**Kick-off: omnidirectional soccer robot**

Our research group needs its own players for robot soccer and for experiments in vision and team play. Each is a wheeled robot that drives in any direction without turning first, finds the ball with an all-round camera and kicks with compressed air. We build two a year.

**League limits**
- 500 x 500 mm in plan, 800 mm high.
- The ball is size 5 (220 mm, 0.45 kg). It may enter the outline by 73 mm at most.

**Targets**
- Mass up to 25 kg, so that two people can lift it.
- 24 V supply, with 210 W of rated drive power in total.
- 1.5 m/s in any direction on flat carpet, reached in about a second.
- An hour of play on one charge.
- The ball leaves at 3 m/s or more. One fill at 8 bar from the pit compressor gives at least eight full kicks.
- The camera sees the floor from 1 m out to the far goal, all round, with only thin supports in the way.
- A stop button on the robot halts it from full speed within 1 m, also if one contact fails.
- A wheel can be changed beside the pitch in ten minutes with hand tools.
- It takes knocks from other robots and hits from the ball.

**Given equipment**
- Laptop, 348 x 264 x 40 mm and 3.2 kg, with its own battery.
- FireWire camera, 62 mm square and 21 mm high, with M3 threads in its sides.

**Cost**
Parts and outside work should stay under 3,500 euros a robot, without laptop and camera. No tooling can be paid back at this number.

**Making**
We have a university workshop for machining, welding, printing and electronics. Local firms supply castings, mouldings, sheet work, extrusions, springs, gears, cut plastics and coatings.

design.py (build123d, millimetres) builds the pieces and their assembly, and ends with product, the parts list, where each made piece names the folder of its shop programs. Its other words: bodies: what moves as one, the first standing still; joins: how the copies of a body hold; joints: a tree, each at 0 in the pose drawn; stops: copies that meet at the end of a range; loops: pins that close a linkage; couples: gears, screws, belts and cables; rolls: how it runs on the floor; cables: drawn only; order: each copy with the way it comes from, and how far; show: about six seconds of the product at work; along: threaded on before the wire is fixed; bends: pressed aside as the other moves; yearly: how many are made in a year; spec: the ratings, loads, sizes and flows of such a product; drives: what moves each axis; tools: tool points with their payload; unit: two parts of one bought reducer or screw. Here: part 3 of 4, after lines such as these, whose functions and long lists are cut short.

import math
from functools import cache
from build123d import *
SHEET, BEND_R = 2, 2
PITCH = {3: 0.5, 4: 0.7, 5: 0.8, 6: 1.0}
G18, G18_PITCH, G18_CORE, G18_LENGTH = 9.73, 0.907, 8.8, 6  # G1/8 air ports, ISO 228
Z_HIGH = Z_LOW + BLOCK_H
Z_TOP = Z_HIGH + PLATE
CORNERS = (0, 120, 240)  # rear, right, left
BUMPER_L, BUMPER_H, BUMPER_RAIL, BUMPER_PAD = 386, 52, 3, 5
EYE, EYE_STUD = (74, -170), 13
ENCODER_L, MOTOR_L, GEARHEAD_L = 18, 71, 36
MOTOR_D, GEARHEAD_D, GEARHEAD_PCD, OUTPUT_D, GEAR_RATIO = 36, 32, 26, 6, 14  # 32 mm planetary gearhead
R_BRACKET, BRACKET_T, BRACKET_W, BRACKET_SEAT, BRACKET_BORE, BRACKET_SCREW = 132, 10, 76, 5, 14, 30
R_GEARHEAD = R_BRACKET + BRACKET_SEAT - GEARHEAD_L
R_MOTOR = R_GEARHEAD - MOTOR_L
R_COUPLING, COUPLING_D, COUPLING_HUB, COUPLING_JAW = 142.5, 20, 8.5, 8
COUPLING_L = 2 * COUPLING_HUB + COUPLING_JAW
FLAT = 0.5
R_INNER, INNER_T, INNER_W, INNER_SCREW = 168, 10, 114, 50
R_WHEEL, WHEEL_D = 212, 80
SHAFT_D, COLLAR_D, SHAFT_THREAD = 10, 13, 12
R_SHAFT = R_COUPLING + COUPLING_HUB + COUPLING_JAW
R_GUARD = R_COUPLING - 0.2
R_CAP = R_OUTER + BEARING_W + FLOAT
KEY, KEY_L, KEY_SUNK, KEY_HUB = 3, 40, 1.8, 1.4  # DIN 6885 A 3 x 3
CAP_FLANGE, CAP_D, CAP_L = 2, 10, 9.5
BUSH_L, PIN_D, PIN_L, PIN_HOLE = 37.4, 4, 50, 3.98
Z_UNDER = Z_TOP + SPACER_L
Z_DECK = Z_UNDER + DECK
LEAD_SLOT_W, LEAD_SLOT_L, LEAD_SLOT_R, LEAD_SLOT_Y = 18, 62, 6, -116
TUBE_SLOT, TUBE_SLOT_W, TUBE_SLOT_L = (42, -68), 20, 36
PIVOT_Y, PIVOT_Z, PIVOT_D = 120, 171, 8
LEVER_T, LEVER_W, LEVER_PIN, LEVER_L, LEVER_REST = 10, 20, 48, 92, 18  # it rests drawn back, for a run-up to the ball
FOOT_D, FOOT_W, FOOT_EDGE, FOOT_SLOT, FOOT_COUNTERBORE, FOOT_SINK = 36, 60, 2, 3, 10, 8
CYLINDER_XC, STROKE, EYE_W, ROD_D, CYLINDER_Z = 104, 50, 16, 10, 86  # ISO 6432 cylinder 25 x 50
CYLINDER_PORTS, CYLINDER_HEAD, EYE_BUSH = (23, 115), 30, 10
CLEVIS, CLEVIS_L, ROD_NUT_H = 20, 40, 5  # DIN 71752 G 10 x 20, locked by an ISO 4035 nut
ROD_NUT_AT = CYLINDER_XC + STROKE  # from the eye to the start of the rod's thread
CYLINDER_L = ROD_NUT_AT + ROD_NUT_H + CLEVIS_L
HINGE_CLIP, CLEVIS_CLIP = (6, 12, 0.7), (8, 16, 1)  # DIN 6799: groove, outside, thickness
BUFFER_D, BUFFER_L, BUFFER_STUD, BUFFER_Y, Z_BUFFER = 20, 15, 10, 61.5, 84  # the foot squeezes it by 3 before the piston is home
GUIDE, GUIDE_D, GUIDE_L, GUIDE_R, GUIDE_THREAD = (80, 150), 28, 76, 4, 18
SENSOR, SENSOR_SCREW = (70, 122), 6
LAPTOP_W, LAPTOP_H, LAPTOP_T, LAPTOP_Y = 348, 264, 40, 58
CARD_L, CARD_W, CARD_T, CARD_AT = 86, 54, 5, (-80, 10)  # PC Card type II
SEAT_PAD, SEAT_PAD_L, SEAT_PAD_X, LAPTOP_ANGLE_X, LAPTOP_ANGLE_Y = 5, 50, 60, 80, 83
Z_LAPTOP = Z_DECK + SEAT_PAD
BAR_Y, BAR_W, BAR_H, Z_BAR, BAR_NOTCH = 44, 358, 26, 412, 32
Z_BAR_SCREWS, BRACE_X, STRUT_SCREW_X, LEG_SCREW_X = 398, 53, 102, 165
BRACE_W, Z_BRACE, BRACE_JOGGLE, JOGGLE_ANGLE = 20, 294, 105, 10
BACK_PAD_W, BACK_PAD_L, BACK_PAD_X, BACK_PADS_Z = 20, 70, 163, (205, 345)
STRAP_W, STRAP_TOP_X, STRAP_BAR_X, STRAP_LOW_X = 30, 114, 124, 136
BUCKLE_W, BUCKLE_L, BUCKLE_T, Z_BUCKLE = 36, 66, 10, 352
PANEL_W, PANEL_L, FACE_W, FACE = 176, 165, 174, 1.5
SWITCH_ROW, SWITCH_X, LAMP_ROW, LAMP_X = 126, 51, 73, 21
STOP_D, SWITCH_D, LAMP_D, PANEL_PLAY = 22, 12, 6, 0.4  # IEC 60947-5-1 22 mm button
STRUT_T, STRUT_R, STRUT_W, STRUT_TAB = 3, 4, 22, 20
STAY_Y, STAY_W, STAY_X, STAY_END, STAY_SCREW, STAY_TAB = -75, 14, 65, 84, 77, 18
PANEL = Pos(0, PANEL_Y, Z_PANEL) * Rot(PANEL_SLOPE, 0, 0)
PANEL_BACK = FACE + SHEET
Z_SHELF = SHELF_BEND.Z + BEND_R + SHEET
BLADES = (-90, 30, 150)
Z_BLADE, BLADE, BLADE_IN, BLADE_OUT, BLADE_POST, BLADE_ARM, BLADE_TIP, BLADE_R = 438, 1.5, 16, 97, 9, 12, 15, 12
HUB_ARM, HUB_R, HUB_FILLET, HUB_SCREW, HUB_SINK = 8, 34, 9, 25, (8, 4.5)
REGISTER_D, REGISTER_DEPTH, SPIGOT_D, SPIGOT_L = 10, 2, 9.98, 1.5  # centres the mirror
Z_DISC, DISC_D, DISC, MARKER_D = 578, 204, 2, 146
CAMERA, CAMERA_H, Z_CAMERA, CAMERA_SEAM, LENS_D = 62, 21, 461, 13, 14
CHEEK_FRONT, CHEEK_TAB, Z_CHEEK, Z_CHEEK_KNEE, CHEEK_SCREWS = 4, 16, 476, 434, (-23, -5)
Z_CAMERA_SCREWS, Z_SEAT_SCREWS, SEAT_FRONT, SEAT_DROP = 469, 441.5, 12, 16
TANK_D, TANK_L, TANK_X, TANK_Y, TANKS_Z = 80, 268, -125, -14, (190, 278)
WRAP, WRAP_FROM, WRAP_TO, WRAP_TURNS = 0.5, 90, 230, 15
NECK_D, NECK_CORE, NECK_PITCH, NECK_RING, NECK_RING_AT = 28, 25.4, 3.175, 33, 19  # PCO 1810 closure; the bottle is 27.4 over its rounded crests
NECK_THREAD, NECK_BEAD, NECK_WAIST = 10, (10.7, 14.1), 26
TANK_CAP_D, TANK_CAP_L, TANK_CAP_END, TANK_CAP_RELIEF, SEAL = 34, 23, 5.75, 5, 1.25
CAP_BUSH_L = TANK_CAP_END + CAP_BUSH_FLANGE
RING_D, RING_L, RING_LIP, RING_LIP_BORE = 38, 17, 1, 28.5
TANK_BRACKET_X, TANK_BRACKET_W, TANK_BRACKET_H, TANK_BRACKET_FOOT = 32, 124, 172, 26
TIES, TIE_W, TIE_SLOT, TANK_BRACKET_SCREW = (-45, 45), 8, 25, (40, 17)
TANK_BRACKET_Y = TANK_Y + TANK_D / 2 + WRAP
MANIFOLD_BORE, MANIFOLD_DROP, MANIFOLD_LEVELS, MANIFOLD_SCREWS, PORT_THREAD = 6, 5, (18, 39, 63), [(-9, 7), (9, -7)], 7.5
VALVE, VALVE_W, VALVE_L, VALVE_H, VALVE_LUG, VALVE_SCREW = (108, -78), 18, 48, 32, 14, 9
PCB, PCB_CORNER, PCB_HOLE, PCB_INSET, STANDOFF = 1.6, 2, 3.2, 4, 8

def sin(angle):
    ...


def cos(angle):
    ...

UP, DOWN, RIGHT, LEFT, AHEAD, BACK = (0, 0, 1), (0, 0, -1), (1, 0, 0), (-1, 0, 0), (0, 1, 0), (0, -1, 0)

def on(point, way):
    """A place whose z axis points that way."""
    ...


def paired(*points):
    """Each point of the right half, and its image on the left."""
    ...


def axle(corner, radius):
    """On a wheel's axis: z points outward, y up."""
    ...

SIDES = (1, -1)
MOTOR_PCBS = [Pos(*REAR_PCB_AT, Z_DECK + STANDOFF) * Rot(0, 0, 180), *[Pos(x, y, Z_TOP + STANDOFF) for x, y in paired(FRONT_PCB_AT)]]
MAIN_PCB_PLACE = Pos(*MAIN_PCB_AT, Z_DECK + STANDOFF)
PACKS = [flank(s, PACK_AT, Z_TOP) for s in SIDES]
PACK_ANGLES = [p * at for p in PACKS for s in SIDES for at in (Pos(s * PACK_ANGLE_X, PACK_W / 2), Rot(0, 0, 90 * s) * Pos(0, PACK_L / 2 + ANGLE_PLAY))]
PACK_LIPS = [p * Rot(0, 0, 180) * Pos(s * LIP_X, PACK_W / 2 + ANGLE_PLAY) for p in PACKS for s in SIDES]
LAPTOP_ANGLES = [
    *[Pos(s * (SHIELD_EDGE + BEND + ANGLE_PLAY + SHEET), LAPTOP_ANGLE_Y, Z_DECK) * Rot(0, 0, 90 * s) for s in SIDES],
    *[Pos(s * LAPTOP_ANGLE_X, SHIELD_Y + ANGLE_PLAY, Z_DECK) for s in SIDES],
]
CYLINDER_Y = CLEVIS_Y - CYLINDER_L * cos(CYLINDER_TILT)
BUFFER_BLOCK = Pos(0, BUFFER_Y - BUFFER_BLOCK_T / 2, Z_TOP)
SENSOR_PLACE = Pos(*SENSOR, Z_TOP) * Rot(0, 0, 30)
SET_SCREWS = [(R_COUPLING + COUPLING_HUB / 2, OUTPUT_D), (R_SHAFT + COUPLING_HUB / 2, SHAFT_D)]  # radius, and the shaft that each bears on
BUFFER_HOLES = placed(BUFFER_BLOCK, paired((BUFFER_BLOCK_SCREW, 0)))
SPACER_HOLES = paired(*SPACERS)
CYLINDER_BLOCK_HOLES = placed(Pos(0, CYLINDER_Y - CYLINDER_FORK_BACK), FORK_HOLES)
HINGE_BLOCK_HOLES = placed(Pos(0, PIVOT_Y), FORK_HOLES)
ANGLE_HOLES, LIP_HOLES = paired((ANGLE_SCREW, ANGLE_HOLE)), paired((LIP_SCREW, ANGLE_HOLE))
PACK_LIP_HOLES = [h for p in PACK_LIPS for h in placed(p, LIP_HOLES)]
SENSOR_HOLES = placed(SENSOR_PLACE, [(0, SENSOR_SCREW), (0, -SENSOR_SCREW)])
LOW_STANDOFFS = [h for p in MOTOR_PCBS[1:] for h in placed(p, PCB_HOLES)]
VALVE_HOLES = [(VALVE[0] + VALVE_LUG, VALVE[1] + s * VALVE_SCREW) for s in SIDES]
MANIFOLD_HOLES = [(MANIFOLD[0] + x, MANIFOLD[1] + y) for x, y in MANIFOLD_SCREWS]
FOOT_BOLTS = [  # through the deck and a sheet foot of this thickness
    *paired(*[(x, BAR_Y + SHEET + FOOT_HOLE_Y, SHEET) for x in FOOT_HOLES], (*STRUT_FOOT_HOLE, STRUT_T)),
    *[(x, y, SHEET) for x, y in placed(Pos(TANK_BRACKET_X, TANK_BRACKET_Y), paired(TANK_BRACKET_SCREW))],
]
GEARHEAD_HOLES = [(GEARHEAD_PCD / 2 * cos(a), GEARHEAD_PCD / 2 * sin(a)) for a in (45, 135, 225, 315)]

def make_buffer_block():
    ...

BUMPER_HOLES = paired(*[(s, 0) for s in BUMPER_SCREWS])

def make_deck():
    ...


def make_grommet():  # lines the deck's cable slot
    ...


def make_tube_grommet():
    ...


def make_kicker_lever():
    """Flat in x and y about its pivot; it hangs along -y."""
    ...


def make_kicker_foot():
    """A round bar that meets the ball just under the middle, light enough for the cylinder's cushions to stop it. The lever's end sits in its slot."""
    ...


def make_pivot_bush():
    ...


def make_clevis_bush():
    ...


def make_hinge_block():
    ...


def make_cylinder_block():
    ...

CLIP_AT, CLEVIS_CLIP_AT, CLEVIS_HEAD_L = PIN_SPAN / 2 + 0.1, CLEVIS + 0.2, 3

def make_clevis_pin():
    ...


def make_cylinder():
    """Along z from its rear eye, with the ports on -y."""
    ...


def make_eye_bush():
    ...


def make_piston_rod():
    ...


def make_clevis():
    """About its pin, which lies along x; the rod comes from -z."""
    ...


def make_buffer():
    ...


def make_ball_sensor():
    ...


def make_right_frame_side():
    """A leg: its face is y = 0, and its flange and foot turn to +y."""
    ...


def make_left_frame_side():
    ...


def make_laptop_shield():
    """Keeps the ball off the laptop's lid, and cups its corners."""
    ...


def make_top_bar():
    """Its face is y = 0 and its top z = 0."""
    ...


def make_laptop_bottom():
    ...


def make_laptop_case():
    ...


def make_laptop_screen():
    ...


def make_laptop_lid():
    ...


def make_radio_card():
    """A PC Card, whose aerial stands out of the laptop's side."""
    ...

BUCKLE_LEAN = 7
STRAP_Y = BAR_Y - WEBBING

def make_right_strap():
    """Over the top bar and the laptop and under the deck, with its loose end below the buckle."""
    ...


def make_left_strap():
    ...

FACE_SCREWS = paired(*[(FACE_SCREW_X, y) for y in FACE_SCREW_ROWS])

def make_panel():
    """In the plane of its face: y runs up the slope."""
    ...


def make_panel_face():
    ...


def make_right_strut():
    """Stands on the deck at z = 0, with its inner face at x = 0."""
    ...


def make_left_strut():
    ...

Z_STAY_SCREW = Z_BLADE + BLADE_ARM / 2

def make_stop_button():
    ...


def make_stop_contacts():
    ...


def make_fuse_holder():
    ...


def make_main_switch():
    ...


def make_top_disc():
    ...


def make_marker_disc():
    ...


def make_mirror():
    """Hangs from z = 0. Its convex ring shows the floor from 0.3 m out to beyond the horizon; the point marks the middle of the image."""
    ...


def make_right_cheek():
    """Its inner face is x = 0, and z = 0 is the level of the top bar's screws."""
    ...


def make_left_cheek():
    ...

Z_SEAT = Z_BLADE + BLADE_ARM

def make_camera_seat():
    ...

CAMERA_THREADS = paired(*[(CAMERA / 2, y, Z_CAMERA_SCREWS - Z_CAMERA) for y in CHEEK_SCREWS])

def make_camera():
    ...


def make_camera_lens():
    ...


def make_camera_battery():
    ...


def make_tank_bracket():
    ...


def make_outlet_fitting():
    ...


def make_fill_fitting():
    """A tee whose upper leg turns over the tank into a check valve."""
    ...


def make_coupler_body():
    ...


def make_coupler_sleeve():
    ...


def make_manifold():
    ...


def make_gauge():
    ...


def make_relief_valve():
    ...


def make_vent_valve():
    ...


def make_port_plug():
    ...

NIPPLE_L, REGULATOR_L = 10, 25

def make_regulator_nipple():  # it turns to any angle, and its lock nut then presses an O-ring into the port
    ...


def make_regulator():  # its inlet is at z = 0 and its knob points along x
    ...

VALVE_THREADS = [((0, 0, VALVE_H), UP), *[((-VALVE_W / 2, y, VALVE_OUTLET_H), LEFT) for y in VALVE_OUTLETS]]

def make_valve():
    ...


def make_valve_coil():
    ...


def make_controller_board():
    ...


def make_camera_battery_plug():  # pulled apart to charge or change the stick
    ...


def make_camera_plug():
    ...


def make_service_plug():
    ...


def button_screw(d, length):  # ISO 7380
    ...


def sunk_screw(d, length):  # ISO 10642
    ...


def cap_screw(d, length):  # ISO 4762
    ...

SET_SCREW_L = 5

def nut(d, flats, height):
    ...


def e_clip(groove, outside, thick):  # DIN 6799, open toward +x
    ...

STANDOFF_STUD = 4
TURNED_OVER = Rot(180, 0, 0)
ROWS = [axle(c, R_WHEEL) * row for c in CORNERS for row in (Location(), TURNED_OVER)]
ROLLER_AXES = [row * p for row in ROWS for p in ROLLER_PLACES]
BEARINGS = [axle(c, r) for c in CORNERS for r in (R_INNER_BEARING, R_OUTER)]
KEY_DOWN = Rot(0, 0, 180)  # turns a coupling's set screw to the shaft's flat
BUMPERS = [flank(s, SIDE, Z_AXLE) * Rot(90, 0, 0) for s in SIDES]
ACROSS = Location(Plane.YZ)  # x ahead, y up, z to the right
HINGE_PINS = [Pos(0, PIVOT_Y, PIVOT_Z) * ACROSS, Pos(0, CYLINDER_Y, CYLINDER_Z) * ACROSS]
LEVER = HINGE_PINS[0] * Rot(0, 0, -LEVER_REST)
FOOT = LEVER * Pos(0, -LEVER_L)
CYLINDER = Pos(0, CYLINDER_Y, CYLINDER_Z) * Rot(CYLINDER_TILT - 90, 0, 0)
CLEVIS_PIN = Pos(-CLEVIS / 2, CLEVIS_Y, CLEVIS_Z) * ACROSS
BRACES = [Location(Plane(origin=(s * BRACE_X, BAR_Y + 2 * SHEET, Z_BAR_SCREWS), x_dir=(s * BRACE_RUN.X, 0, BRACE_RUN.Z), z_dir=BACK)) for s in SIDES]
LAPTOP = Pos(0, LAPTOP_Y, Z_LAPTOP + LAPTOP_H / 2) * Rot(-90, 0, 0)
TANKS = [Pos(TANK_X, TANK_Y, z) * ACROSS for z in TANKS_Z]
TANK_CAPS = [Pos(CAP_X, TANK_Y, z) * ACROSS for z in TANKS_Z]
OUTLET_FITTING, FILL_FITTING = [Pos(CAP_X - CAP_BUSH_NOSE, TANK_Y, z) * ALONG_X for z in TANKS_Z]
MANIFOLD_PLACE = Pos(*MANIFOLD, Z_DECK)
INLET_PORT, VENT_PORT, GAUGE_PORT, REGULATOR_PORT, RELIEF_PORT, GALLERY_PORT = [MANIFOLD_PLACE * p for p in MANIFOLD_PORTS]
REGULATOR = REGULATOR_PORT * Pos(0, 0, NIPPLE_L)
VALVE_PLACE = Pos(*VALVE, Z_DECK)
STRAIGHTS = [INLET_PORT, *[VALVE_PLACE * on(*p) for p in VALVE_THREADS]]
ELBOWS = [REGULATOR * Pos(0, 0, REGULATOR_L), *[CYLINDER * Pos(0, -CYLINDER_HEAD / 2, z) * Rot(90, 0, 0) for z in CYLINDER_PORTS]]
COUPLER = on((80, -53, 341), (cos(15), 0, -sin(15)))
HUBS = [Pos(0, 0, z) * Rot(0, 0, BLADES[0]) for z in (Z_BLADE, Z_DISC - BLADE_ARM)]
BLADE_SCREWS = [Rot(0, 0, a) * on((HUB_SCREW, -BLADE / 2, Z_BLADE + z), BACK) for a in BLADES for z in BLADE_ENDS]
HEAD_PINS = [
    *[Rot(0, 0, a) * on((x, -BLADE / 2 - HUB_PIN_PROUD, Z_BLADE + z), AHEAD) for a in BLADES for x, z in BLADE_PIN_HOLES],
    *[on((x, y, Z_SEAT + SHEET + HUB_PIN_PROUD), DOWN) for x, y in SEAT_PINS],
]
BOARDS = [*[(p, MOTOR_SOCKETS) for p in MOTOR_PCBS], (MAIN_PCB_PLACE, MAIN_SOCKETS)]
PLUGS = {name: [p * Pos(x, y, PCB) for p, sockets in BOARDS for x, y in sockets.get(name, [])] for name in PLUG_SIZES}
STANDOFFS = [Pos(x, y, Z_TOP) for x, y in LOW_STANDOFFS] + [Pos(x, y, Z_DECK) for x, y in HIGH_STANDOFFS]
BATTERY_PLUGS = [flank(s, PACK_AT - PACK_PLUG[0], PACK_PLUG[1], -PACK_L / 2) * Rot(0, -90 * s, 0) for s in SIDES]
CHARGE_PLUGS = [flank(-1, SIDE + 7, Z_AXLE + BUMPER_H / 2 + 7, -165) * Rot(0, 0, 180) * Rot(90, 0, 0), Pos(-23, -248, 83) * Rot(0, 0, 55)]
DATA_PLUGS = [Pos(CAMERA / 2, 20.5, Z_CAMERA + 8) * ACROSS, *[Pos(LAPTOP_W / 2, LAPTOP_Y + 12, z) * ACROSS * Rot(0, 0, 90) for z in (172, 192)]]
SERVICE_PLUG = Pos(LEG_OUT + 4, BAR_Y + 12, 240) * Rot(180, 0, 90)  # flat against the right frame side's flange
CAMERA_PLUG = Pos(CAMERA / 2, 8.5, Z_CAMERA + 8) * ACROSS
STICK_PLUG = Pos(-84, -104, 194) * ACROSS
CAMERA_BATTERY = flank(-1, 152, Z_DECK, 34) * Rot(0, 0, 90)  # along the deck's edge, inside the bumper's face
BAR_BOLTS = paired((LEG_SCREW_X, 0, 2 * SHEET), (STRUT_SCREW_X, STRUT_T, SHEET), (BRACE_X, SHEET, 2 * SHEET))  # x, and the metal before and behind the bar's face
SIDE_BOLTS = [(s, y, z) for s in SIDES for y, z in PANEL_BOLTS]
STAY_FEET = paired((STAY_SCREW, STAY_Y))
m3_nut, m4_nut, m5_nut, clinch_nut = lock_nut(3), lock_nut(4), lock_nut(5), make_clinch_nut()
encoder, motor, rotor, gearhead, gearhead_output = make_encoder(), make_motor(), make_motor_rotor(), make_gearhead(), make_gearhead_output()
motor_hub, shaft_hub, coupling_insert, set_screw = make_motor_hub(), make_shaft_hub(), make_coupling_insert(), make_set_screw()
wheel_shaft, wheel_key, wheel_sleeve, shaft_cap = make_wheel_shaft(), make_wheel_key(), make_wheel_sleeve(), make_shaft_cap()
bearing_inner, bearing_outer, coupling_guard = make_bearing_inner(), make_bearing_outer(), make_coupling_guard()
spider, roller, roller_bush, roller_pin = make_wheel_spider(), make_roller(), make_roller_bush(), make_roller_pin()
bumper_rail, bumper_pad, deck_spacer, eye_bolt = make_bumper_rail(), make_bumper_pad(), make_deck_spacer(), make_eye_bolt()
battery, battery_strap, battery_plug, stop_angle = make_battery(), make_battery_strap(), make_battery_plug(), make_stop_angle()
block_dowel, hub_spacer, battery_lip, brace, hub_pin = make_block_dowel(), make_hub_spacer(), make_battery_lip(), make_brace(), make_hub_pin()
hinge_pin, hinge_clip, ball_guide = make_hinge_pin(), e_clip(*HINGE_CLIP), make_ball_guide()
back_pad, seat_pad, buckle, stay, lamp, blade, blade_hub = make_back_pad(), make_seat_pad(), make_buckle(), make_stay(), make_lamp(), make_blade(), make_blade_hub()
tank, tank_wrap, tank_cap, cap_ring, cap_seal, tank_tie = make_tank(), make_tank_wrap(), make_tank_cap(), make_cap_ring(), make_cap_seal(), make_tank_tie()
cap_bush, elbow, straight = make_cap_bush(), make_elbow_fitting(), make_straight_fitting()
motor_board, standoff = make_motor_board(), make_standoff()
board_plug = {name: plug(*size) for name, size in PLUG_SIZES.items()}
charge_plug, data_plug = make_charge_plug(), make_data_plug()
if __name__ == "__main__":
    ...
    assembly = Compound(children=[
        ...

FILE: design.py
        *[p * Pos(x, y, BUMPER_RAIL) * sunk_screw(3, 8) for p in BUMPERS for x, y in BUMPER_HOLES],  # Bumper screw
        *[p * Pos(0, 0, BUMPER_RAIL) * bumper_pad for p in BUMPERS],  # Bumper pad
        *[Pos(x, y, Z_TOP) * eye_bolt for x, y in paired(EYE)],  # Eye bolt
        *[on((x, y, Z_HIGH), DOWN) * m5_nut for x, y in paired(EYE)],  # Eye nut

        *[axle(c, R_MOTOR - ENCODER_L) * encoder for c in CORNERS],  # Encoder
        *[axle(c, R_MOTOR) * motor for c in CORNERS],  # Motor
        *[axle(c, R_MOTOR) * rotor for c in CORNERS],  # Motor rotor
        *[axle(c, R_GEARHEAD) * gearhead for c in CORNERS],  # Gearhead
        *[axle(c, R_GEARHEAD) * KEY_DOWN * gearhead_output for c in CORNERS],  # Gearhead output
        *[axle(c, R_BRACKET + BRACKET_T) * Pos(x, y) * sunk_screw(3, 10) for c in CORNERS for x, y in GEARHEAD_HOLES],  # Gearhead screw
        *[axle(c, R_COUPLING) * KEY_DOWN * motor_hub for c in CORNERS],  # Motor hub
        *[axle(c, R_COUPLING + COUPLING_HUB) * KEY_DOWN * coupling_insert for c in CORNERS],  # Coupling insert
        *[axle(c, R_COUPLING + COUPLING_L) * KEY_DOWN * Rot(0, 180, 0) * shaft_hub for c in CORNERS],  # Shaft hub
        *[axle(c, r) * on((0, FLAT - d / 2 - SET_SCREW_L, 0), BACK) * set_screw for c in CORNERS for r, d in SET_SCREWS],  # Set screw
        *[axle(c, R_GUARD) * coupling_guard for c in CORNERS],  # Coupling guard
        *[axle(c, R_SHAFT) * wheel_shaft for c in CORNERS],  # Wheel shaft
        *[axle(c, R_WHEEL) * Pos(SHAFT_D / 2 - KEY_SUNK, 0) * wheel_key for c in CORNERS],  # Wheel key
        *[p * bearing_inner for p in BEARINGS],  # Bearing inner ring
        *[p * bearing_outer for p in BEARINGS],  # Bearing outer ring
        *[axle(c, R_SHAFT + COUPLING_HUB) * hub_spacer for c in CORNERS],  # Hub spacer
        *[axle(c, R_INNER + INNER_T) * wheel_sleeve for c in CORNERS],  # Wheel sleeve
        *[p * spider for p in ROWS],  # Wheel spider
        *[p * roller for p in ROLLER_AXES],  # Roller
        *[p * Pos(0, 0, -BUSH_L / 2) * roller_bush for p in ROLLER_AXES],  # Roller bush
        *[p * Pos(0, 0, -PIN_L / 2) * roller_pin for p in ROLLER_AXES],  # Roller pin
        *[axle(c, R_CAP) * shaft_cap for c in CORNERS],  # Shaft cap
        *[axle(c, R_CAP + CAP_L) * button_screw(5, 20) for c in CORNERS],  # Shaft screw

        *[p * stop_angle for p in PACK_ANGLES + LAPTOP_ANGLES],  # Stop angle
        *[p * Pos(x, y, SHEET) * button_screw(3, 6) for p in PACK_ANGLES + LAPTOP_ANGLES for x, y in ANGLE_HOLES],  # Angle screw
        *[p * battery_lip for p in PACK_LIPS],  # Battery lip
        *[Pos(x, y, Z_TOP + SHEET) * button_screw(3, 6) for x, y in PACK_LIP_HOLES],  # Lip screw
        *[p * battery for p in PACKS],  # Battery
        *[p * battery_strap for p in PACKS],  # Battery strap
        *[p * battery_plug for p in BATTERY_PLUGS],  # Battery plug
        *[p * charge_plug for p in CHARGE_PLUGS],  # Charge plug

        *[Pos(x, y, Z_TOP) * deck_spacer for x, y in SPACER_HOLES],  # Deck spacer
        *[on((x, y, Z_HIGH), DOWN) * sunk_screw(4, 12) for x, y in SPACER_HOLES],  # Spacer screw
        Pos(0, 0, Z_UNDER) * make_deck(),  # Deck-1
        Pos(0, LEAD_SLOT_Y, Z_UNDER) * make_grommet(),  # Grommet-1
        Pos(*TUBE_SLOT, Z_UNDER) * make_tube_grommet(),  # Tube grommet-1
        *[Pos(x, y, Z_DECK) * button_screw(4, 12) for x, y in SPACER_HOLES],  # Deck screw

        Pos(0, CYLINDER_Y, CYLINDER_Z) * make_cylinder_block(),  # Cylinder block-1
        *[on((x, y, Z_HIGH), DOWN) * button_screw(4, 12) for x, y in CYLINDER_BLOCK_HOLES],  # Cylinder block screw
        Pos(0, PIVOT_Y, PIVOT_Z) * make_hinge_block(),  # Hinge block-1
        *[on((x, y, Z_UNDER), DOWN) * button_screw(4, 10) for x, y in HINGE_BLOCK_HOLES],  # Hinge block screw
        *[p * hinge_pin for p in HINGE_PINS],  # Hinge pin
        *[p * end * Pos(0, 0, CLIP_AT) * Rot(0, 0, turn) * hinge_clip for p in HINGE_PINS for end, turn in ((Location(), -90), (TURNED_OVER, 90))],  # Hinge clip
        CYLINDER * make_cylinder(),  # Cylinder-1
        HINGE_PINS[1] * Pos(0, 0, -EYE_W / 2) * make_eye_bush(),  # Eye bush-1
        CYLINDER * make_piston_rod(),  # Piston rod-1
        CYLINDER * Pos(0, 0, ROD_NUT_AT) * nut(ROD_D, 16, ROD_NUT_H),  # Rod nut-1
        CYLINDER * Pos(0, 0, CYLINDER_L) * make_clevis(),  # Clevis-1
        CLEVIS_PIN * make_clevis_pin(),  # Clevis pin-1
        CLEVIS_PIN * Pos(0, 0, CLEVIS_CLIP_AT) * Rot(0, 0, 180) * e_clip(*CLEVIS_CLIP),  # Clevis clip-1
        LEVER * make_kicker_lever(),  # Kicker lever-1
        LEVER * Pos(0, 0, -LEVER_T / 2) * make_pivot_bush(),  # Pivot bush-1
        LEVER * Pos(0, -LEVER_PIN, -LEVER_T / 2) * make_clevis_bush(),  # Clevis bush-1
        FOOT * make_kicker_foot(),  # Kicker foot-1
        FOOT * on((0, FOOT_SINK - FOOT_D / 2, 0), BACK) * cap_screw(5, 35),  # Foot screw-1
        BUFFER_BLOCK * make_buffer_block(),  # Buffer block-1
        *[on((x, y, Z_HIGH), DOWN) * button_screw(4, 12) for x, y in BUFFER_HOLES],  # Buffer block screw
        on((0, BUFFER_Y, Z_BUFFER), AHEAD) * make_buffer(),  # Buffer-1
        *[Pos(x, y, Z_TOP) * ball_guide for x, y in paired(GUIDE)],  # Ball guide
        *[on((x, y, Z_HIGH), DOWN) * cap_screw(6, 20) for x, y in paired(GUIDE)],  # Guide screw
        SENSOR_PLACE * make_ball_sensor(),  # Ball sensor-1
        *[on((x, y, Z_HIGH), DOWN) * button_screw(3, 8) for x, y in SENSOR_HOLES],  # Sensor screw

        Pos(0, BAR_Y + SHEET, Z_DECK) * make_right_frame_side(),  # Right frame side-1
        Pos(0, BAR_Y + SHEET, Z_DECK) * make_left_frame_side(),  # Left frame side-1
        *[Pos(x, y, Z_DECK + t) * button_screw(4, 12) for x, y, t in FOOT_BOLTS],  # Foot bolt
        *[on((x, y, Z_UNDER), DOWN) * m4_nut for x, y, _ in FOOT_BOLTS],  # Foot nut
        Pos(0, BAR_Y, Z_BAR) * make_top_bar(),  # Top bar-1
        *[on((x, BAR_Y - front, Z_BAR_SCREWS), BACK) * button_screw(4, 12) for x, front, _ in BAR_BOLTS],  # Bar bolt
        *[on((x, BAR_Y + behind, Z_BAR_SCREWS), AHEAD) * m4_nut for x, _, behind in BAR_BOLTS],  # Bar nut
        *[p * brace for p in BRACES],  # Brace
        *[on((s * LEG_SCREW_X, BAR_Y, Z_BRACE), BACK) * button_screw(4, 12) for s in SIDES],  # Brace bolt
        *[on((s * LEG_SCREW_X, BAR_Y + 2 * SHEET, Z_BRACE), AHEAD) * m4_nut for s in SIDES],  # Brace nut
        *[Pos(s * BACK_PAD_X, LAPTOP_Y, z) * Rot(90, 0, 0) * back_pad for z in BACK_PADS_Z for s in SIDES],  # Back pad
        *[Pos(s * SEAT_PAD_X, LAPTOP_Y + LAPTOP_T / 2, Z_DECK) * seat_pad for s in SIDES],  # Seat pad
        LAPTOP * make_laptop_bottom(),  # Laptop bottom-1
        LAPTOP * make_laptop_case(),  # Laptop case-1
        LAPTOP * make_laptop_screen(),  # Laptop screen-1
        LAPTOP * make_laptop_lid(),  # Laptop lid-1
        LAPTOP * Pos(LAPTOP_W / 2, *CARD_AT) * make_radio_card(),  # Radio card-1
        Pos(0, LAPTOP_Y + LAPTOP_T, Z_LAPTOP + LAPTOP_H / 2) * Rot(90, 0, 0) * make_laptop_shield(),  # Laptop shield-1
        Location() * make_right_strap(),  # Right strap-1
        Location() * make_left_strap(),  # Left strap-1
        *[Pos(s * (STRAP_LOW_X - 4), STRAP_Y, Z_BUCKLE) * Rot(90, 0, s * BUCKLE_LEAN) * buckle for s in SIDES],  # Buckle

        Pos(PANEL_W / 2, 0, Z_DECK) * make_right_strut(),  # Right strut-1
        Pos(-PANEL_W / 2, 0, Z_DECK) * make_left_strut(),  # Left strut-1
        PANEL * make_panel(),  # Panel-1
        PANEL * Pos(0, 0, -FACE) * make_panel_face(),  # Panel face-1
        *[PANEL * Pos(x, y) * button_screw(3, 5) for x, y in FACE_SCREWS],  # Face screw
        *[on((s * (PANEL_W / 2 + STRUT_T), y, z), (s, 0, 0)) * button_screw(4, 8) for s, y, z in SIDE_BOLTS],  # Panel bolt
        *[on((s * (PANEL_W / 2 - SHEET), y, z), (-s, 0, 0)) * clinch_nut for s, y, z in SIDE_BOLTS],  # Panel nut
        PANEL * Pos(0, SWITCH_ROW) * make_stop_button(),  # Stop button-1
        PANEL * Pos(0, SWITCH_ROW, -PANEL_BACK) * make_stop_contacts(),  # Stop contacts-1

        PANEL * Pos(-SWITCH_X, SWITCH_ROW) * make_fuse_holder(),  # Fuse holder-1
        PANEL * Pos(SWITCH_X, SWITCH_ROW) * make_main_switch(),  # Main switch-1
        *[PANEL * p * nut(SWITCH_D, 15, 2.5) for p in (Pos(SWITCH_X, SWITCH_ROW), Pos(-SWITCH_X, SWITCH_ROW, -PANEL_BACK) * TURNED_OVER)],  # Switch nut
        *[PANEL * Pos(x, y) * lamp for x, y in paired((LAMP_X, LAMP_ROW))],  # Lamp
        *[PANEL * Pos(x, y, -PANEL_BACK) * TURNED_OVER * nut(LAMP_D, 9, 3) for x, y in paired((LAMP_X, LAMP_ROW))],  # Lamp nut
        *[Pos(0, STAY_Y, Z_SHELF) * Rot(0, 0, a) * stay for a in (0, 180)],  # Stay
        *[Pos(x, y, Z_SHELF + SHEET) * button_screw(3, 10) for x, y in STAY_FEET],  # Stay bolt
        on((BLADE / 2 + SHEET, STAY_Y, Z_STAY_SCREW), RIGHT) * button_screw(3, 12),  # Blade bolt-1
        *[p * m3_nut for p in (*[on((x, y, Z_SHELF - SHEET), DOWN) for x, y in STAY_FEET], on((-BLADE / 2 - SHEET, STAY_Y, Z_STAY_SCREW), LEFT))],  # Stay nut

        *[p * blade_hub for p in HUBS],  # Blade hub
        *[Pos(0, 0, Z_BLADE) * Rot(0, 0, a) * Rot(90, 0, 0) * blade for a in BLADES],  # Blade
        *[p * button_screw(3, 8) for p in BLADE_SCREWS],  # Blade screw
        *[p * hub_pin for p in HEAD_PINS],  # Hub pin
        HUBS[1] * make_mirror(),  # Mirror-1
        Pos(0, 0, Z_DISC - HUB_SINK[1]) * cap_screw(4, 16),  # Mirror screw-1
        Pos(0, 0, Z_DISC) * make_top_disc(),  # Top disc-1
        Pos(0, 0, Z_DISC + DISC) * make_marker_disc(),  # Marker disc-1
        Pos(0, 0, Z_SEAT) * make_camera_seat(),  # Camera seat-1
        on((0, 0, Z_BLADE + REGISTER_DEPTH), DOWN) * cap_screw(4, 20),  # Hub bolt-1
        Pos(0, 0, Z_SEAT + SHEET) * m4_nut,  # Hub nut-1
        Pos(CAMERA / 2, 0, Z_BAR_SCREWS) * make_right_cheek(),  # Right cheek-1
        Pos(-CAMERA / 2, 0, Z_BAR_SCREWS) * make_left_cheek(),  # Left cheek-1
        *[on((s * (CAMERA / 2 + SHEET), y, Z_SEAT_SCREWS), (s, 0, 0)) * button_screw(3, 10) for s in SIDES for y in CHEEK_SCREWS],  # Seat bolt
        *[on((s * (CAMERA / 2 - SHEET), y, Z_SEAT_SCREWS), (-s, 0, 0)) * m3_nut for s in SIDES for y in CHEEK_SCREWS],  # Seat nut
        Pos(0, 0, Z_CAMERA) * make_camera(),  # Camera-1
        Pos(0, 0, Z_CAMERA + CAMERA_H - 8) * make_camera_lens(),  # Camera lens-1
        *[on((s * (CAMERA / 2 + SHEET), y, Z_CAMERA_SCREWS), (s, 0, 0)) * button_screw(3, 6) for s in SIDES for y in CHEEK_SCREWS],  # Camera screw
        CAMERA_BATTERY * make_camera_battery(),  # Camera battery-1
        STICK_PLUG * make_camera_battery_plug(),  # Camera battery plug-1
        CAMERA_PLUG * make_camera_plug(),  # Camera plug-1
        *[p * data_plug for p in DATA_PLUGS],  # Data plug
        SERVICE_PLUG * make_service_plug(),  # Service plug-1

        Pos(TANK_BRACKET_X, TANK_BRACKET_Y, Z_DECK) * make_tank_bracket(),  # Tank bracket-1
        *[p * tank for p in TANKS],  # Tank
        *[p * Pos(0, 0, WRAP_FROM) * tank_wrap for p in TANKS],  # Tank wrap
        *[p * tank_cap for p in TANK_CAPS],  # Tank cap
        *[p * Pos(0, 0, TANK_CAP_L - RING_L) * cap_ring for p in TANK_CAPS],  # Cap ring
        *[p * cap_bush for p in TANK_CAPS],  # Cap bush
        *[p * Pos(0, 0, CAP_BUSH_L) * cap_seal for p in TANK_CAPS],  # Cap seal
        *[Pos(TANK_BRACKET_X + x, TANK_Y, z) * ACROSS * tank_tie for z in TANKS_Z for x in TIES],  # Tank tie
        OUTLET_FITTING * make_outlet_fitting(),  # Outlet fitting-1
        FILL_FITTING * make_fill_fitting(),  # Fill fitting-1
        COUPLER * make_coupler_body(),  # Coupler body-1
        COUPLER * Pos(0, 0, 21) * make_coupler_sleeve(),  # Coupler sleeve-1
        MANIFOLD_PLACE * make_manifold(),  # Manifold-1
        *[on((x, y, Z_UNDER), DOWN) * button_screw(4, 10) for x, y in MANIFOLD_HOLES],  # Manifold screw
        VENT_PORT * make_vent_valve(),  # Vent valve-1
        RELIEF_PORT * make_relief_valve(),  # Relief valve-1
        GAUGE_PORT * make_gauge(),  # Gauge-1
        GALLERY_PORT * make_port_plug(),  # Port plug-1
        REGULATOR_PORT * make_regulator_nipple(),  # Regulator nipple-1
        REGULATOR * make_regulator(),  # Regulator-1
        VALVE_PLACE * make_valve(),  # Valve-1
        VALVE_PLACE * Pos(0, -VALVE_L / 2, 2) * make_valve_coil(),  # Valve coil-1
        *[Pos(x, y, Z_DECK + 3) * button_screw(3, 6) for x, y in VALVE_HOLES],  # Valve screw
        *[p * straight for p in STRAIGHTS],  # Straight fitting
        *[p * elbow for p in ELBOWS],  # Elbow fitting

        *[p * standoff for p in STANDOFFS],  # Standoff
        *[p * motor_board for p in MOTOR_PCBS],  # Motor board
        MAIN_PCB_PLACE * make_controller_board(),  # Controller board-1
        *[p * Pos(0, 0, STANDOFF + PCB) * button_screw(3, 6) for p in STANDOFFS],  # Board screw
        *[p * board_plug["Inlet plug"] for p in PLUGS["Inlet plug"]],  # Inlet plug
        *[p * board_plug["Power plug"] for p in PLUGS["Power plug"]],  # Power plug
        *[p * board_plug["Motor plug"] for p in PLUGS["Motor plug"]],  # Motor plug
        *[p * board_plug["Panel plug"] for p in PLUGS["Panel plug"]],  # Panel plug
        *[p * board_plug["Bus plug"] for p in PLUGS["Bus plug"]],  # Bus plug
        *[p * board_plug["Signal plug"] for p in PLUGS["Signal plug"]],  # Signal plug
        *[p * board_plug["Sensor plug"] for p in PLUGS["Sensor plug"]],  # Sensor plug
        *[p * board_plug["Valve plug"] for p in PLUGS["Valve plug"]],  # Valve plug
        *[p * board_plug["Programming plug"] for p in PLUGS["Programming plug"]],  # Programming plug
        *[p * board_plug["USB plug"] for p in PLUGS["USB plug"]],  # USB plug
    ])


# ---------------------------------------------------------------- the product
def named(name, first=0, count=1):
    """The names of count copies, after the first so many."""
    return [f"{name}-{first + k + 1}" for k in range(count)]


def one(name, index=0):
    return named(name, index)[0]


def spot(place, *point):
    return tuple((place * Pos(*(point or (0, 0, 0)))).position)


def heading(place, *way):
    return tuple(Vector(spot(place, *way)) - place.position)


def made(name, material, finish, **more):
    return {name: {"folder": name.lower().replace(" ", "_"), "material": material, "finish": finish, **more}}


def bought(name, what, finish=None, grams=None, **more):
    return {name: {"bought": what, **({"finish": finish} if finish else {}), **({"grams": grams} if grams else {}), **more}}


def thread(male, d, pitch, start, way, length):
    return {"male": male, "d": d, "pitch": pitch, "from": list(start), "to": list(Vector(start) + Vector(way).normalized() * length)}


def port(start, way, length=PORT_THREAD):
    return thread(False, G18, G18_PITCH, start, way, length)


SOFT_ALU, HARD_ALU = "aluminium 5052-H32", "aluminium 6061-T6"
STUD = [thread(True, G18, G18_PITCH, (0, 0, 0), DOWN, G18_LENGTH)]
GEARMOTOR = "DC motor 24 V 70 W, 36 mm, with 14:1 planetary gearbox and 500-pulse encoder"
JAW_COUPLING = "jaw coupling 20 x 25, bores 6 and 10, 5 N m"
AIR_CYLINDER = "air cylinder ISO 6432, 25 x 50, double-acting, with adjustable end cushions, 10 bar"
NOTEBOOK = "laptop 2.4 GHz, 15 inch, with its own battery"
FIREWIRE_CAMERA = "FireWire camera 640 x 480, 8 to 30 V 1 W, with lens"
SOLENOID_VALVE = "solenoid valve 5/2 G1/8, spring return, 24 V 3 W, with two throttle silencers"
STOP_SWITCH = "latching mushroom stop button 22 mm, two separate positive-opening NC contacts, 24 V 3 A DC-13"
COUPLER_NAME = "air quick coupler 7.2 mm for 10 mm hose, with kink guard"

pieces = {}
for entry in [
    *[made(n, SOFT_ALU, "aluminium") for n in (
        "Right frame side", "Left frame side", "Brace", "Laptop shield", "Top bar", "Right strut", "Left strut", "Panel", "Stay", "Right cheek", "Left cheek")],
    *[made(n, HARD_ALU, "aluminium") for n in ("Bottom plate", "Upper plate", "Deck", "Bumper rail")],
    made("Tank bracket", SOFT_ALU, "black paint"),
    made("Blade", "aluminium 7075-T6", "black paint"),
    made("Camera seat", "structural steel S355", "black paint"),
    *[made(n, HARD_ALU, "aluminium") for n in (
        "Outer block", "Motor bracket", "Corner block", "Buffer block", "Wheel sleeve", "Hub spacer", "Shaft cap", "Deck spacer", "Stop angle", "Cylinder block", "Hinge block",
        "Battery lip", "Kicker lever", "Kicker foot", "Cap ring", "Manifold")],
    *[made(n, HARD_ALU, "black paint") for n in ("Inner block", "Blade hub")],
    made("Wheel spider", HARD_ALU, "#6f7178 paint"),
    made("Wheel shaft", "aluminium 7075-T6", "aluminium"),
    made("Mirror", HARD_ALU, "polished aluminium"),
    made("Roller", "TPU", "#3a3a3c plastic"),
    made("Roller bush", "brass C360", "brass"),
    *[made(n, "phosphor bronze", "bronze") for n in ("Pivot bush", "Clevis bush")],
    *[made(n, "stainless steel 303", "stainless steel") for n in ("Hinge pin", "Clevis pin")],
    made("Ball guide", "acetal (POM)", "white plastic"),
    made("Coupling guard", "acetal (POM)", "black plastic"),
    made("Cap bush", "brass C360", "brass"),
    made("Tank cap", "acetal (POM)", "#d8c23a plastic"),
    made("Bumper pad", "rubber EPDM", "black rubber"),
    made("Seat pad", "rubber EPDM", "black rubber"),
    made("Back pad", "foam", "black foam"),
    *[made(n, "ABS", "#262524 plastic") for n in ("Panel face", "Top disc", "Marker disc")],
    *[made(n, "FR4", "green") for n in ("Motor board", "Controller board")],
    *[bought(n, size, "stainless steel") for size, names in {
        "ISO10642 M4x12": ("Bottom screw", "Top screw", "Spacer screw"),
        "ISO10642 M3x8": ("Bumper screw",),
        "ISO10642 M3x10": ("Gearhead screw",),
        "ISO7380 M5x20": ("Shaft screw",),
        "ISO7380 M4x12": ("Inner block screw", "Deck screw", "Cylinder block screw", "Buffer block screw", "Bar bolt", "Brace bolt", "Foot bolt"),
        "ISO7380 M4x10": ("Hinge block screw", "Manifold screw"),
        "ISO7380 M4x8": ("Panel bolt",),
        "ISO7380 M3x12": ("Blade bolt",),
        "ISO7380 M3x10": ("Stay bolt", "Seat bolt"),
        "ISO7380 M3x8": ("Sensor screw", "Blade screw"),
        "ISO7380 M3x6": ("Angle screw", "Lip screw", "Camera screw", "Valve screw", "Board screw"),
        "ISO4762 M6x20": ("Guide screw",),
        "ISO4762 M5x35": ("Foot screw",),
        "ISO4762 M4x20": ("Hub bolt",),
        "ISO4762 M4x16": ("Mirror screw",),
        "ISO4026 M3x5": ("Set screw",),
        "ISO7040 M5": ("Eye nut",),
        "ISO10511 M4": ("Foot nut", "Bar nut", "Brace nut", "Hub nut"),
        "CLINCH M4": ("Panel nut",),
        "ISO10511 M3": ("Stay nut", "Seat nut"),
        "ISO4035 M10x1.25": ("Rod nut",),
        "ISO2338 4x50": ("Roller pin",),
        "ISO2338 2.5x8": ("Hub pin",),
        "DIN6799 6": ("Hinge clip",),
        "DIN6799 8": ("Clevis clip",),
        "BEARING 6900": ("Bearing inner ring", "Bearing outer ring"),
    }.items() for n in names],
    bought("Face screw", "ISO7380 M3x5", "blackened steel"),
    bought("Block dowel", "pull dowel DIN 7979 D 4 x 12", "steel", 1),
    bought("Eye bolt", "eye bolt M5 x 13", "stainless steel", 8, threads=[thread(True, 5, PITCH[5], (0, 0, 0), DOWN, EYE_STUD)]),
    bought("Encoder", GEARMOTOR, "black plastic", 20),
    bought("Motor", GEARMOTOR, "blackened steel", 280),
    bought("Motor rotor", GEARMOTOR, "copper", 70),
    bought("Gearhead", GEARMOTOR, "stainless steel", 115, threads=[thread(False, 3, PITCH[3], (x, y, GEARHEAD_L), DOWN, 6) for x, y in GEARHEAD_HOLES]),
    bought("Gearhead output", GEARMOTOR, "steel", 47),
    *[bought(n, JAW_COUPLING, "aluminium", 8, threads=[thread(False, 3, PITCH[3], (0, COUPLING_D / 2, COUPLING_HUB / 2), BACK, (COUPLING_D - d) / 2)])
      for n, d in (("Motor hub", OUTPUT_D), ("Shaft hub", SHAFT_D))],
    bought("Coupling insert", JAW_COUPLING, "red plastic", 2, material="TPU"),
    bought("Wheel key", "parallel key DIN 6885 A 3 x 3 x 40", "steel", 3),
    bought("Battery", "NiMH battery pack 12 V 9 Ah, 10 D cells, with fuse, thermal cut-out and XT60 socket", "#1f6f62 plastic", 1650),
    bought("Battery plug", "XT60 plug, 2 poles, 30 A", "yellow plastic", 4),
    bought("Grommet", "edge grommet for 3 mm sheet", "black rubber", 3, material="rubber EPDM"),
    bought("Tube grommet", "edge grommet for 3 mm sheet, 100 long", "black rubber", 2, material="rubber EPDM"),
    bought("Battery strap", "hook-and-loop strap 25 x 400", "black fabric", 12, material="fabric"),
    bought("Charge plug", "Tamiya plug, 2 poles, 15 A", "white plastic", 4),
    bought("Cylinder", AIR_CYLINDER, "stainless steel", 210, threads=[port((0, -CYLINDER_HEAD / 2, z), AHEAD, G18_LENGTH + 1) for z in CYLINDER_PORTS]),
    bought("Eye bush", AIR_CYLINDER, "bronze", 4, material="sintered bronze"),
    bought("Piston rod", AIR_CYLINDER, "chrome", 90, threads=[thread(True, ROD_D, 1.25, (0, 0, ROD_NUT_AT), UP, 22)]),
    bought("Clevis", "clevis DIN 71752 G 10 x 20, M10 x 1.25", "zinc steel", 74, threads=[thread(False, ROD_D, 1.25, (0, 0, -CLEVIS_L), UP, CLEVIS_L - CLEVIS)]),
    bought("Buffer", "rubber buffer 20 x 15 on an M6 stud", "black rubber", 10, material="rubber NR", threads=[thread(True, 6, PITCH[6], (0, 0, 0), DOWN, BUFFER_STUD)]),
    bought("Ball sensor", "diffuse photoelectric sensor 24 V, NPN", "black plastic", 20, threads=[thread(False, 3, PITCH[3], (0, s * SENSOR_SCREW, 0), UP, 6) for s in SIDES]),
    bought("Laptop bottom", NOTEBOOK, "black plastic", 200),
    bought("Laptop case", NOTEBOOK, "#c4c0c2 plastic", 2200),
    bought("Laptop screen", NOTEBOOK, "black plastic", 500),
    bought("Laptop lid", NOTEBOOK, "#b9b4b6 plastic", 260),
    bought("Radio card", NOTEBOOK, "black plastic", 40),
    *[bought(n, "webbing strap 30 mm", "black fabric", 25, material="fabric") for n in ("Right strap", "Left strap")],
    bought("Buckle", "side-release buckle 30 mm", "black plastic", 12),
    bought("Stop button", STOP_SWITCH, "black plastic", 25, threads=[thread(True, STOP_D, 1.5, (0, 0, 0), DOWN, 14)]),
    bought("Stop contacts", STOP_SWITCH, "dark grey plastic", 30, threads=[thread(False, STOP_D, 1.5, (0, 0, 0), DOWN, 12)]),
    bought("Fuse holder", "panel fuse holder 12 mm with a slow 12.5 A fuse", "black plastic", 12, threads=[thread(True, SWITCH_D, 0.75, (0, 0, 0), DOWN, 10)]),
    bought("Main switch", "two-pole toggle switch 12 mm, 24 V 20 A", "chrome", 22, threads=[thread(True, SWITCH_D, 0.75, (0, 0, -PANEL_BACK), UP, 11)]),
    bought("Switch nut", "panel nut M12 x 0.75", "chrome", 2, threads=[thread(False, SWITCH_D, 0.75, (0, 0, 0), UP, 2.5)]),
    bought("Lamp", "LED panel indicator 6 mm, 24 V 10 mA", "chrome", 3, threads=[thread(True, LAMP_D, 0.75, (0, 0, 0), DOWN, 14)]),
    bought("Lamp nut", "panel nut M6 x 0.75", "chrome", 1, threads=[thread(False, LAMP_D, 0.75, (0, 0, 0), UP, 3)]),
    bought("Camera", FIREWIRE_CAMERA, "#a6aca4 plastic", 55, threads=[
        thread(False, LENS_D, 0.5, (0, 0, CAMERA_H + 2), DOWN, 10), *[thread(False, 3, PITCH[3], p, (-p[0], 0, 0), 6) for p in CAMERA_THREADS]]),
    bought("Camera lens", FIREWIRE_CAMERA, "#6d7078 plastic", 5, threads=[thread(True, LENS_D, 0.5, (0, 0, 0), UP, 10)]),
    bought("Camera battery", "NiMH stick battery 9.6 V 0.7 Ah, with resettable fuse", "white plastic", 110),
    bought("Camera battery plug", "JST SM plug and socket, 2 poles, 3 A", "black plastic", 2),
    bought("Camera plug", "DC barrel plug 3.5 x 1.3, 2 poles", "black plastic", 3),
    bought("Data plug", "moulded plug of a FireWire or USB lead", "dark grey plastic", 6),
    bought("Service plug", "moulded plug of a service lead", "dark grey plastic", 8),
    bought("Tank", "PET pressure bottle 1 l, PCO 1810 neck, 10 bar", "clear", 45, material="PET", threads=[thread(True, NECK_D, NECK_PITCH, (0, 0, 0), UP, NECK_THREAD)]),
    bought("Tank wrap", "glass-fibre tape 19 mm, wound on", "#23222a plastic", 20),
    bought("Cap seal", "flat seal 27 x 20 x 1.5", "black rubber", 1, material="rubber NBR"),
    bought("Tank tie", "cable tie 8 x 300", "black plastic", 3, material="PA6"),
    bought("Outlet fitting", "push-in swivel tee G1/8, 8 mm", "nickel", 22, threads=STUD),
    bought("Fill fitting", "push-in swivel tee G1/8, 8 and 10 mm, with check valve", "nickel", 40, threads=STUD),
    bought("Straight fitting", "push-in fitting G1/8, 8 mm", "nickel", 10, threads=STUD),
    bought("Elbow fitting", "push-in swivel elbow G1/8, 8 mm", "nickel", 14, threads=STUD),
    bought("Coupler body", COUPLER_NAME, "nickel", 50),
    bought("Coupler sleeve", COUPLER_NAME, "black plastic", 10),
    bought("Vent valve", "hand vent valve G1/8", "brass", 20, threads=STUD),
    bought("Relief valve", "relief valve G1/8, 9 bar", "brass", 20, threads=STUD),
    bought("Port plug", "blanking plug G1/8", "nickel", 8, threads=STUD),
    bought("Gauge", "pressure gauge 23 mm, G1/8, 10 bar", "chrome", 20, threads=STUD),
    bought("Regulator nipple", "adjustable double nipple G1/8 with O-ring and lock nut", "nickel", 12, threads=[*STUD, thread(True, G18, G18_PITCH, (0, 0, NIPPLE_L), UP, G18_LENGTH)]),
    bought("Regulator", "miniature pressure regulator G1/8, set to 6 bar", "dark grey paint", 70, threads=[port((0, 0, 0), UP), port((0, 0, REGULATOR_L), DOWN)]),
    bought("Valve", SOLENOID_VALVE, "aluminium", 70, threads=[port(at, -Vector(way)) for at, way in VALVE_THREADS]),
    bought("Valve coil", SOLENOID_VALVE, "black plastic", 40),
    bought("Standoff", "hexagon spacer M3 x 8, male and female", "brass", 2,
           threads=[thread(True, 3, PITCH[3], (0, 0, 0), DOWN, STANDOFF_STUD), thread(False, 3, PITCH[3], (0, 0, STANDOFF), DOWN, 6)]),
    bought("Power plug", "JST VH plug and socket, 2 poles, 10 A", "white plastic", 2),
    bought("Signal plug", "JST XH plug and socket, 4 poles, 3 A", "white plastic", 1),
    bought("Motor plug", "Mini-Fit Jr plug and socket, 2 poles, 9 A", "white plastic", 2),
    *[bought(n, f"JST XH plug and socket, {poles} poles, 3 A", "white plastic", 1) for n, poles in (("Panel plug", 8), ("Bus plug", 5), ("Sensor plug", 3), ("Valve plug", 2))],
    bought("Programming plug", "JST PH plug and socket, 3 poles, 2 A", "white plastic", 1),
    bought("USB plug", "USB mini-B plug and upright socket", "dark grey plastic", 4),
    bought("Inlet plug", "XT30 plug and socket, 2 poles, 30 A peak", "yellow plastic", 3),
]:
    pieces.update(entry)

WHEELS = ("rear", "right", "left")
DOWELLED = ("Outer block", "Inner block", "Motor bracket")
OUTWARD = [heading(axle(c, 0), *UP) for c in CORNERS]
ROD_WAY = heading(CYLINDER, *UP)

bodies = {"frame": [one("Bottom plate")]}
joints, joins = [], []
for k, side in enumerate(WHEELS):
    bodies[f"{side} wheel"] = [
        *[one(n, k) for n in ("Wheel shaft", "Wheel key", "Wheel sleeve", "Hub spacer", "Shaft cap", "Shaft screw", "Shaft hub", "Coupling insert", "Motor hub", "Gearhead output")],
        *[c for n in ("Wheel spider", "Bearing inner ring", "Set screw") for c in named(n, 2 * k, 2)], *named("Roller pin", 6 * k, 6)]
    bodies[f"{side} rotor"] = [one("Motor rotor", k)]
    joints += [{"name": f"{side} {part}", "type": "hinge", "on": "frame", "moves": f"{side} {part}", "at": spot(axle(CORNERS[k], radius)), "axis": OUTWARD[k]}
               for part, radius in (("wheel", R_WHEEL), ("rotor", R_MOTOR + MOTOR_L / 2))]
    joins += [[one("Bearing outer ring", 2 * k + n), one(block, k), "press"] for n, block in enumerate(("Inner block", "Outer block"))]
    joins += [[one("Coupling guard", k), one("Inner block", k), "press"]]
    joins += [[dowel, one(block, k), "press"] for n, block in enumerate(DOWELLED) for dowel in named("Block dowel", 6 * k + 2 * n, 2)]
for k, place in enumerate(ROLLER_AXES):
    bodies[f"roller {k + 1}"] = [one("Roller", k), one("Roller bush", k)]
    joints.append({"name": f"roller {k + 1}", "type": "hinge", "on": f"{WHEELS[k // 6]} wheel", "moves": f"roller {k + 1}", "at": spot(place), "axis": heading(place, *UP)})
    joins += [[one("Roller bush", k), one("Roller", k), "press"], [one("Roller pin", k), one("Wheel spider", k // 3), "press"]]

bodies |= {
    "cylinder": [one("Cylinder"), one("Eye bush"), *named("Elbow fitting", 1, 2)],
    "rod": [one(n) for n in ("Piston rod", "Rod nut", "Clevis", "Clevis pin", "Clevis clip")],
    "lever": [one(n) for n in ("Kicker lever", "Pivot bush", "Clevis bush", "Kicker foot", "Foot screw")],
}
joints += [
    {"name": "cylinder swing", "type": "hinge", "on": "frame", "moves": "cylinder", "at": spot(CYLINDER), "axis": RIGHT},
    {"name": "kick", "type": "slide", "on": "cylinder", "moves": "rod", "at": spot(CYLINDER, 0, 0, CYLINDER_PORTS[1]), "axis": ROD_WAY, "range": [0, STROKE]},
    {"name": "lever", "type": "hinge", "on": "frame", "moves": "lever", "at": spot(LEVER), "axis": RIGHT},
]


def plugs_on(board):
    """The plugs of one of the BOARDS."""
    before = lambda name: sum(len(sockets.get(name, [])) for _, sockets in BOARDS[:board])
    return [c for name, places in BOARDS[board][1].items() for c in named(name, before(name), len(places))]


joins += [
    *[[one(n), one("Kicker lever"), "press"] for n in ("Pivot bush", "Clevis bush")],
    *[[one("Hinge clip", k), one("Hinge pin", k // 2), "snap"] for k in range(4)],
    [one("Clevis clip"), one("Clevis pin"), "snap"],
    [one("Eye bush"), one("Cylinder"), "press"],
    *[join for k, hand in enumerate(("Right", "Left")) for join in (
        [one("Bumper pad", k), one("Bumper rail", k), "glue"],
        *[[one("Back pad", k + n), one(f"{hand} frame side"), "glue"] for n in (0, 2)],
        [one("Seat pad", k), one("Deck"), "glue"],
        [one("Battery strap", k), one("Battery", k), "tie"],  # closed by hook and loop
        [one("Battery strap", k), one("Upper plate"), "tie"],
        [one(f"{hand} strap"), one("Laptop shield"), "tie"],  # buckled round shield, laptop, top bar and deck
        [one(f"{hand} strap"), one("Deck"), "tie"],
        [one("Buckle", k), one(f"{hand} strap"), "sew"],  # two halves, one sewn on and one threaded to draw tight
        [one("Tank wrap", k), one("Tank", k), "glue"],
        [one("Cap ring", k), one("Tank cap", k), "press"],
    )],
    *[[one("Tank tie", k), held, "tie"] for k in range(4) for held in (one("Tank wrap", k // 2), one("Tank bracket"))],
    *[[one("Panel nut", k), one("Panel"), "press"] for k in range(len(SIDE_BOLTS))],
    *[[pin, one("Blade hub", n // 2 % 2), "press"] for n, pin in enumerate(named("Hub pin", 0, len(HEAD_PINS)))],
    [one("Top disc"), one("Blade hub", 1), "glue"],
    [one("Marker disc"), one("Top disc"), "glue"],  # peelable tape
    [one("Camera battery"), one("Deck"), "glue"],  # self-adhesive hook and loop
    [one("Service plug"), one("Right frame side"), "glue"],  # the same
    [one("Radio card"), one("Laptop case"), "press"],  # held by the 68 pins of its socket
    [one("Laptop screen"), one("Laptop lid"), "snap"],
    *[[c, board, "solder"] for k, board in enumerate([*named("Motor board", 0, 3), one("Controller board")]) for c in plugs_on(k)],
]


# ---------------------------------------------------------------- order of assembly
def put(copies, way=None, travel=30, **more):
    return {"put": [copies] if isinstance(copies, str) else list(copies), **({"from": list(way), "travel": travel} if way else {}), **more}


def group(name, steps, way, travel):
    """A sub-assembly, built aside and then brought in."""
    return [{"group": name, "steps": steps}, put(f"@{name}", way, travel)]


def against(way):
    return tuple(-v for v in way)


def wheel_row(row):
    steps = [put(one("Wheel spider", row))]
    for k in range(3 * row, 3 * row + 3):
        along, outward = heading(ROLLER_AXES[k], *UP), heading(ROLLER_AXES[k], *RIGHT)
        steps += group(f"roller {k + 1}", [put(one("Roller", k)), put(one("Roller bush", k), along, 45)], outward, 35)
        steps.append(put(one("Roller pin", k), along, 60))
    return steps


def drive_module(k):
    """To change a wheel: slacken the shaft's set screw, free the outer block and draw it out with the shaft; the wheel drops through the bottom plate."""
    out, inward, keyway = OUTWARD[k], against(OUTWARD[k]), heading(axle(CORNERS[k], 0), *RIGHT)
    rings = lambda n: [one("Bearing inner ring", n), one("Bearing outer ring", n)]
    dowelled = lambda block: [put(one(block, k)), put(named("Block dowel", 6 * k + 2 * DOWELLED.index(block), 2), DOWN, 15)]
    return [
        put(one("Wheel shaft", k)),
        put(one("Wheel key", k), keyway, 10),
        *group(f"outer row {k + 1}", wheel_row(2 * k), inward, 90),
        *group(f"inner row {k + 1}", wheel_row(2 * k + 1), inward, 70),
        put(one("Wheel sleeve", k), inward, 40),
        *group(f"inner bearing {k + 1}", [*dowelled("Inner block"), put(rings(2 * k), out, 15), put(one("Coupling guard", k), inward, 10)], inward, 30),
        *group(f"outer bearing {k + 1}", [*dowelled("Outer block"), put(one("Shaft cap", k), inward, 25), put(rings(2 * k + 1), inward, 15)], out, 30),
        put(one("Shaft screw", k), out),
        put(one("Hub spacer", k), inward, 40),
        put([one(n, k) for n in ("Shaft hub", "Coupling insert", "Motor hub")], inward, 30),
        put(one("Set screw", 2 * k + 1), DOWN, 12),
        *group(f"gearmotor {k + 1}", [
            *dowelled("Motor bracket"),
            put([one(n, k) for n in ("Motor", "Motor rotor", "Encoder", "Gearhead", "Gearhead output")], inward),
            put(named("Gearhead screw", 4 * k, 4), out, 15)], inward, 20),
        put(one("Set screw", 2 * k), DOWN, 12),
    ]


def corner(k):
    """A drive goes onto its dowels and is screwed fast, then each of its corner blocks."""
    return [
        *group(f"{WHEELS[k]} drive", drive_module(k), UP, 80),
        put(named("Bottom screw", 10 * k, 6), DOWN, 20),
        *[step for n in range(2) for step in (put(one("Corner block", 2 * k + n), UP, 50), put(named("Bottom screw", 10 * k + 6 + n, 3)[::2], DOWN, 20))],
    ]


def motor_driver(k):
    """Standoffs and the soldered board."""
    first_post = (len(LOW_STANDOFFS), 0, 4)[k]
    return [
        put(named("Standoff", first_post, 4), UP, 15),
        *group(f"motor board {k + 1}", [put(one("Motor board", k)), put(plugs_on(k), UP)], UP, 50),
        put(named("Board screw", first_post, 4), UP, 45),
    ]


def both(name, ways, travel=15, count=1):
    """The right copies from one way, then the left ones from the other."""
    return [put(named(name, k * count, count), way, travel) for k, way in enumerate(ways)]


def tank_set(k):
    return [
        put(one("Tank", k)),
        put(one("Tank wrap", k), in_place="wound"),
        *group(f"tank cap {k + 1}", [put(one("Tank cap", k)), *[put(one(n, k), RIGHT) for n in ("Cap ring", "Cap bush", "Cap seal")]], LEFT, 30),
        put(one(("Outlet fitting", "Fill fitting")[k]), LEFT, 15),
    ]


NORMAL = heading(PANEL, *UP)
LIFTED_IN = [(0, 0, 45), (0, 130, 0)]  # over the kicker's hinge
FLANKS = [heading(p, *UP) for p in BUMPERS]
UPPER_LEVEL = [
    put(one("Upper plate")),
    put([*named("Deck spacer", 0, 6), *named("Ball guide", 0, 2), one("Cylinder block"), one("Buffer block"), *named("Eye bolt", 0, 2), one("Ball sensor")], UP),
    put([*named("Spacer screw", 0, 6), *named("Guide screw", 0, 2), *named("Cylinder block screw", 0, 4), *named("Buffer block screw", 0, 2), *named("Eye nut", 0, 2),
         *named("Sensor screw", 0, 2)], DOWN),
    put(one("Buffer"), AHEAD, 20),
]
KICK_CYLINDER = [
    put([one("Cylinder"), one("Eye bush"), one("Piston rod")]),
    put(one("Rod nut"), ROD_WAY), put(one("Clevis"), ROD_WAY), put(named("Elbow fitting", 1, 2), heading(CYLINDER, *BACK), 15),
]
KICK_LEVER = [
    put(one("Kicker lever")),
    put([one("Pivot bush"), one("Clevis bush")], RIGHT, 15),
    put(one("Kicker foot"), heading(LEVER, *BACK)), put(one("Foot screw"), heading(LEVER, *BACK), 50),
]
AIR_SET = [
    put(one("Manifold")),
    put([one("Straight fitting"), one("Vent valve"), one("Gauge")], LEFT, 15), put(one("Relief valve"), BACK, 15), put(one("Port plug"), UP, 15),
    *[put(one(n), RIGHT, 15) for n in ("Regulator nipple", "Regulator", "Elbow fitting")],
]
VALVE_SET = [put([one("Valve"), one("Valve coil")]), put(one("Straight fitting", 1), UP, 15), put(named("Straight fitting", 2, 2), LEFT, 15)]
SWITCH_PANEL = [
    put(one("Panel")), *both("Panel nut", (LEFT, RIGHT), 20, 2), put(one("Panel face"), NORMAL), put(named("Face screw", 0, 4), NORMAL, 15),
    put([one("Stop button"), one("Fuse holder"), *named("Lamp", 0, 2)], NORMAL, 50),
    put([one("Stop contacts"), one("Main switch"), one("Switch nut", 1), *named("Lamp nut", 0, 2)], against(NORMAL), 45),
    put(one("Switch nut"), NORMAL),
    put(named("Stay", 0, 2), UP), put(named("Stay bolt", 0, 2), UP, 15), put(named("Stay nut", 0, 2), DOWN, 8),
]


def blade_end(k, end):
    """Two dowels and a screw through one end of a blade."""
    return put([*named("Hub pin", 4 * k + 2 * end, 2), one("Blade screw", 2 * k + end)], (sin(BLADES[k]), -cos(BLADES[k]), 0), 10)


VISION_HEAD = [
    put(one("Blade hub")),
    *[step for k, a in enumerate(BLADES) for step in (put(one("Blade", k), (cos(a), sin(a), 0), 40), blade_end(k, 0))],
    put(named("Hub pin", 12, 2), UP, 15), put(one("Camera seat"), UP), put(one("Hub bolt"), DOWN), put(one("Hub nut"), UP, 12),
    put(one("Right cheek"), RIGHT), put(one("Left cheek"), LEFT),
    *both("Seat bolt", (RIGHT, LEFT), count=2), *both("Seat nut", (LEFT, RIGHT), 7, 2),
    put([one("Camera"), one("Camera lens")], UP), *both("Camera screw", (RIGHT, LEFT), count=2),
    put(one("Blade hub", 1), UP, 40),
    *[blade_end(k, 1) for k in range(len(BLADES))],
    put(one("Mirror"), path=[(0, 0, -15), (0, 130, 0)]), put(one("Mirror screw"), UP, 40),
    put(one("Top disc"), UP), put(one("Marker disc"), UP),
]
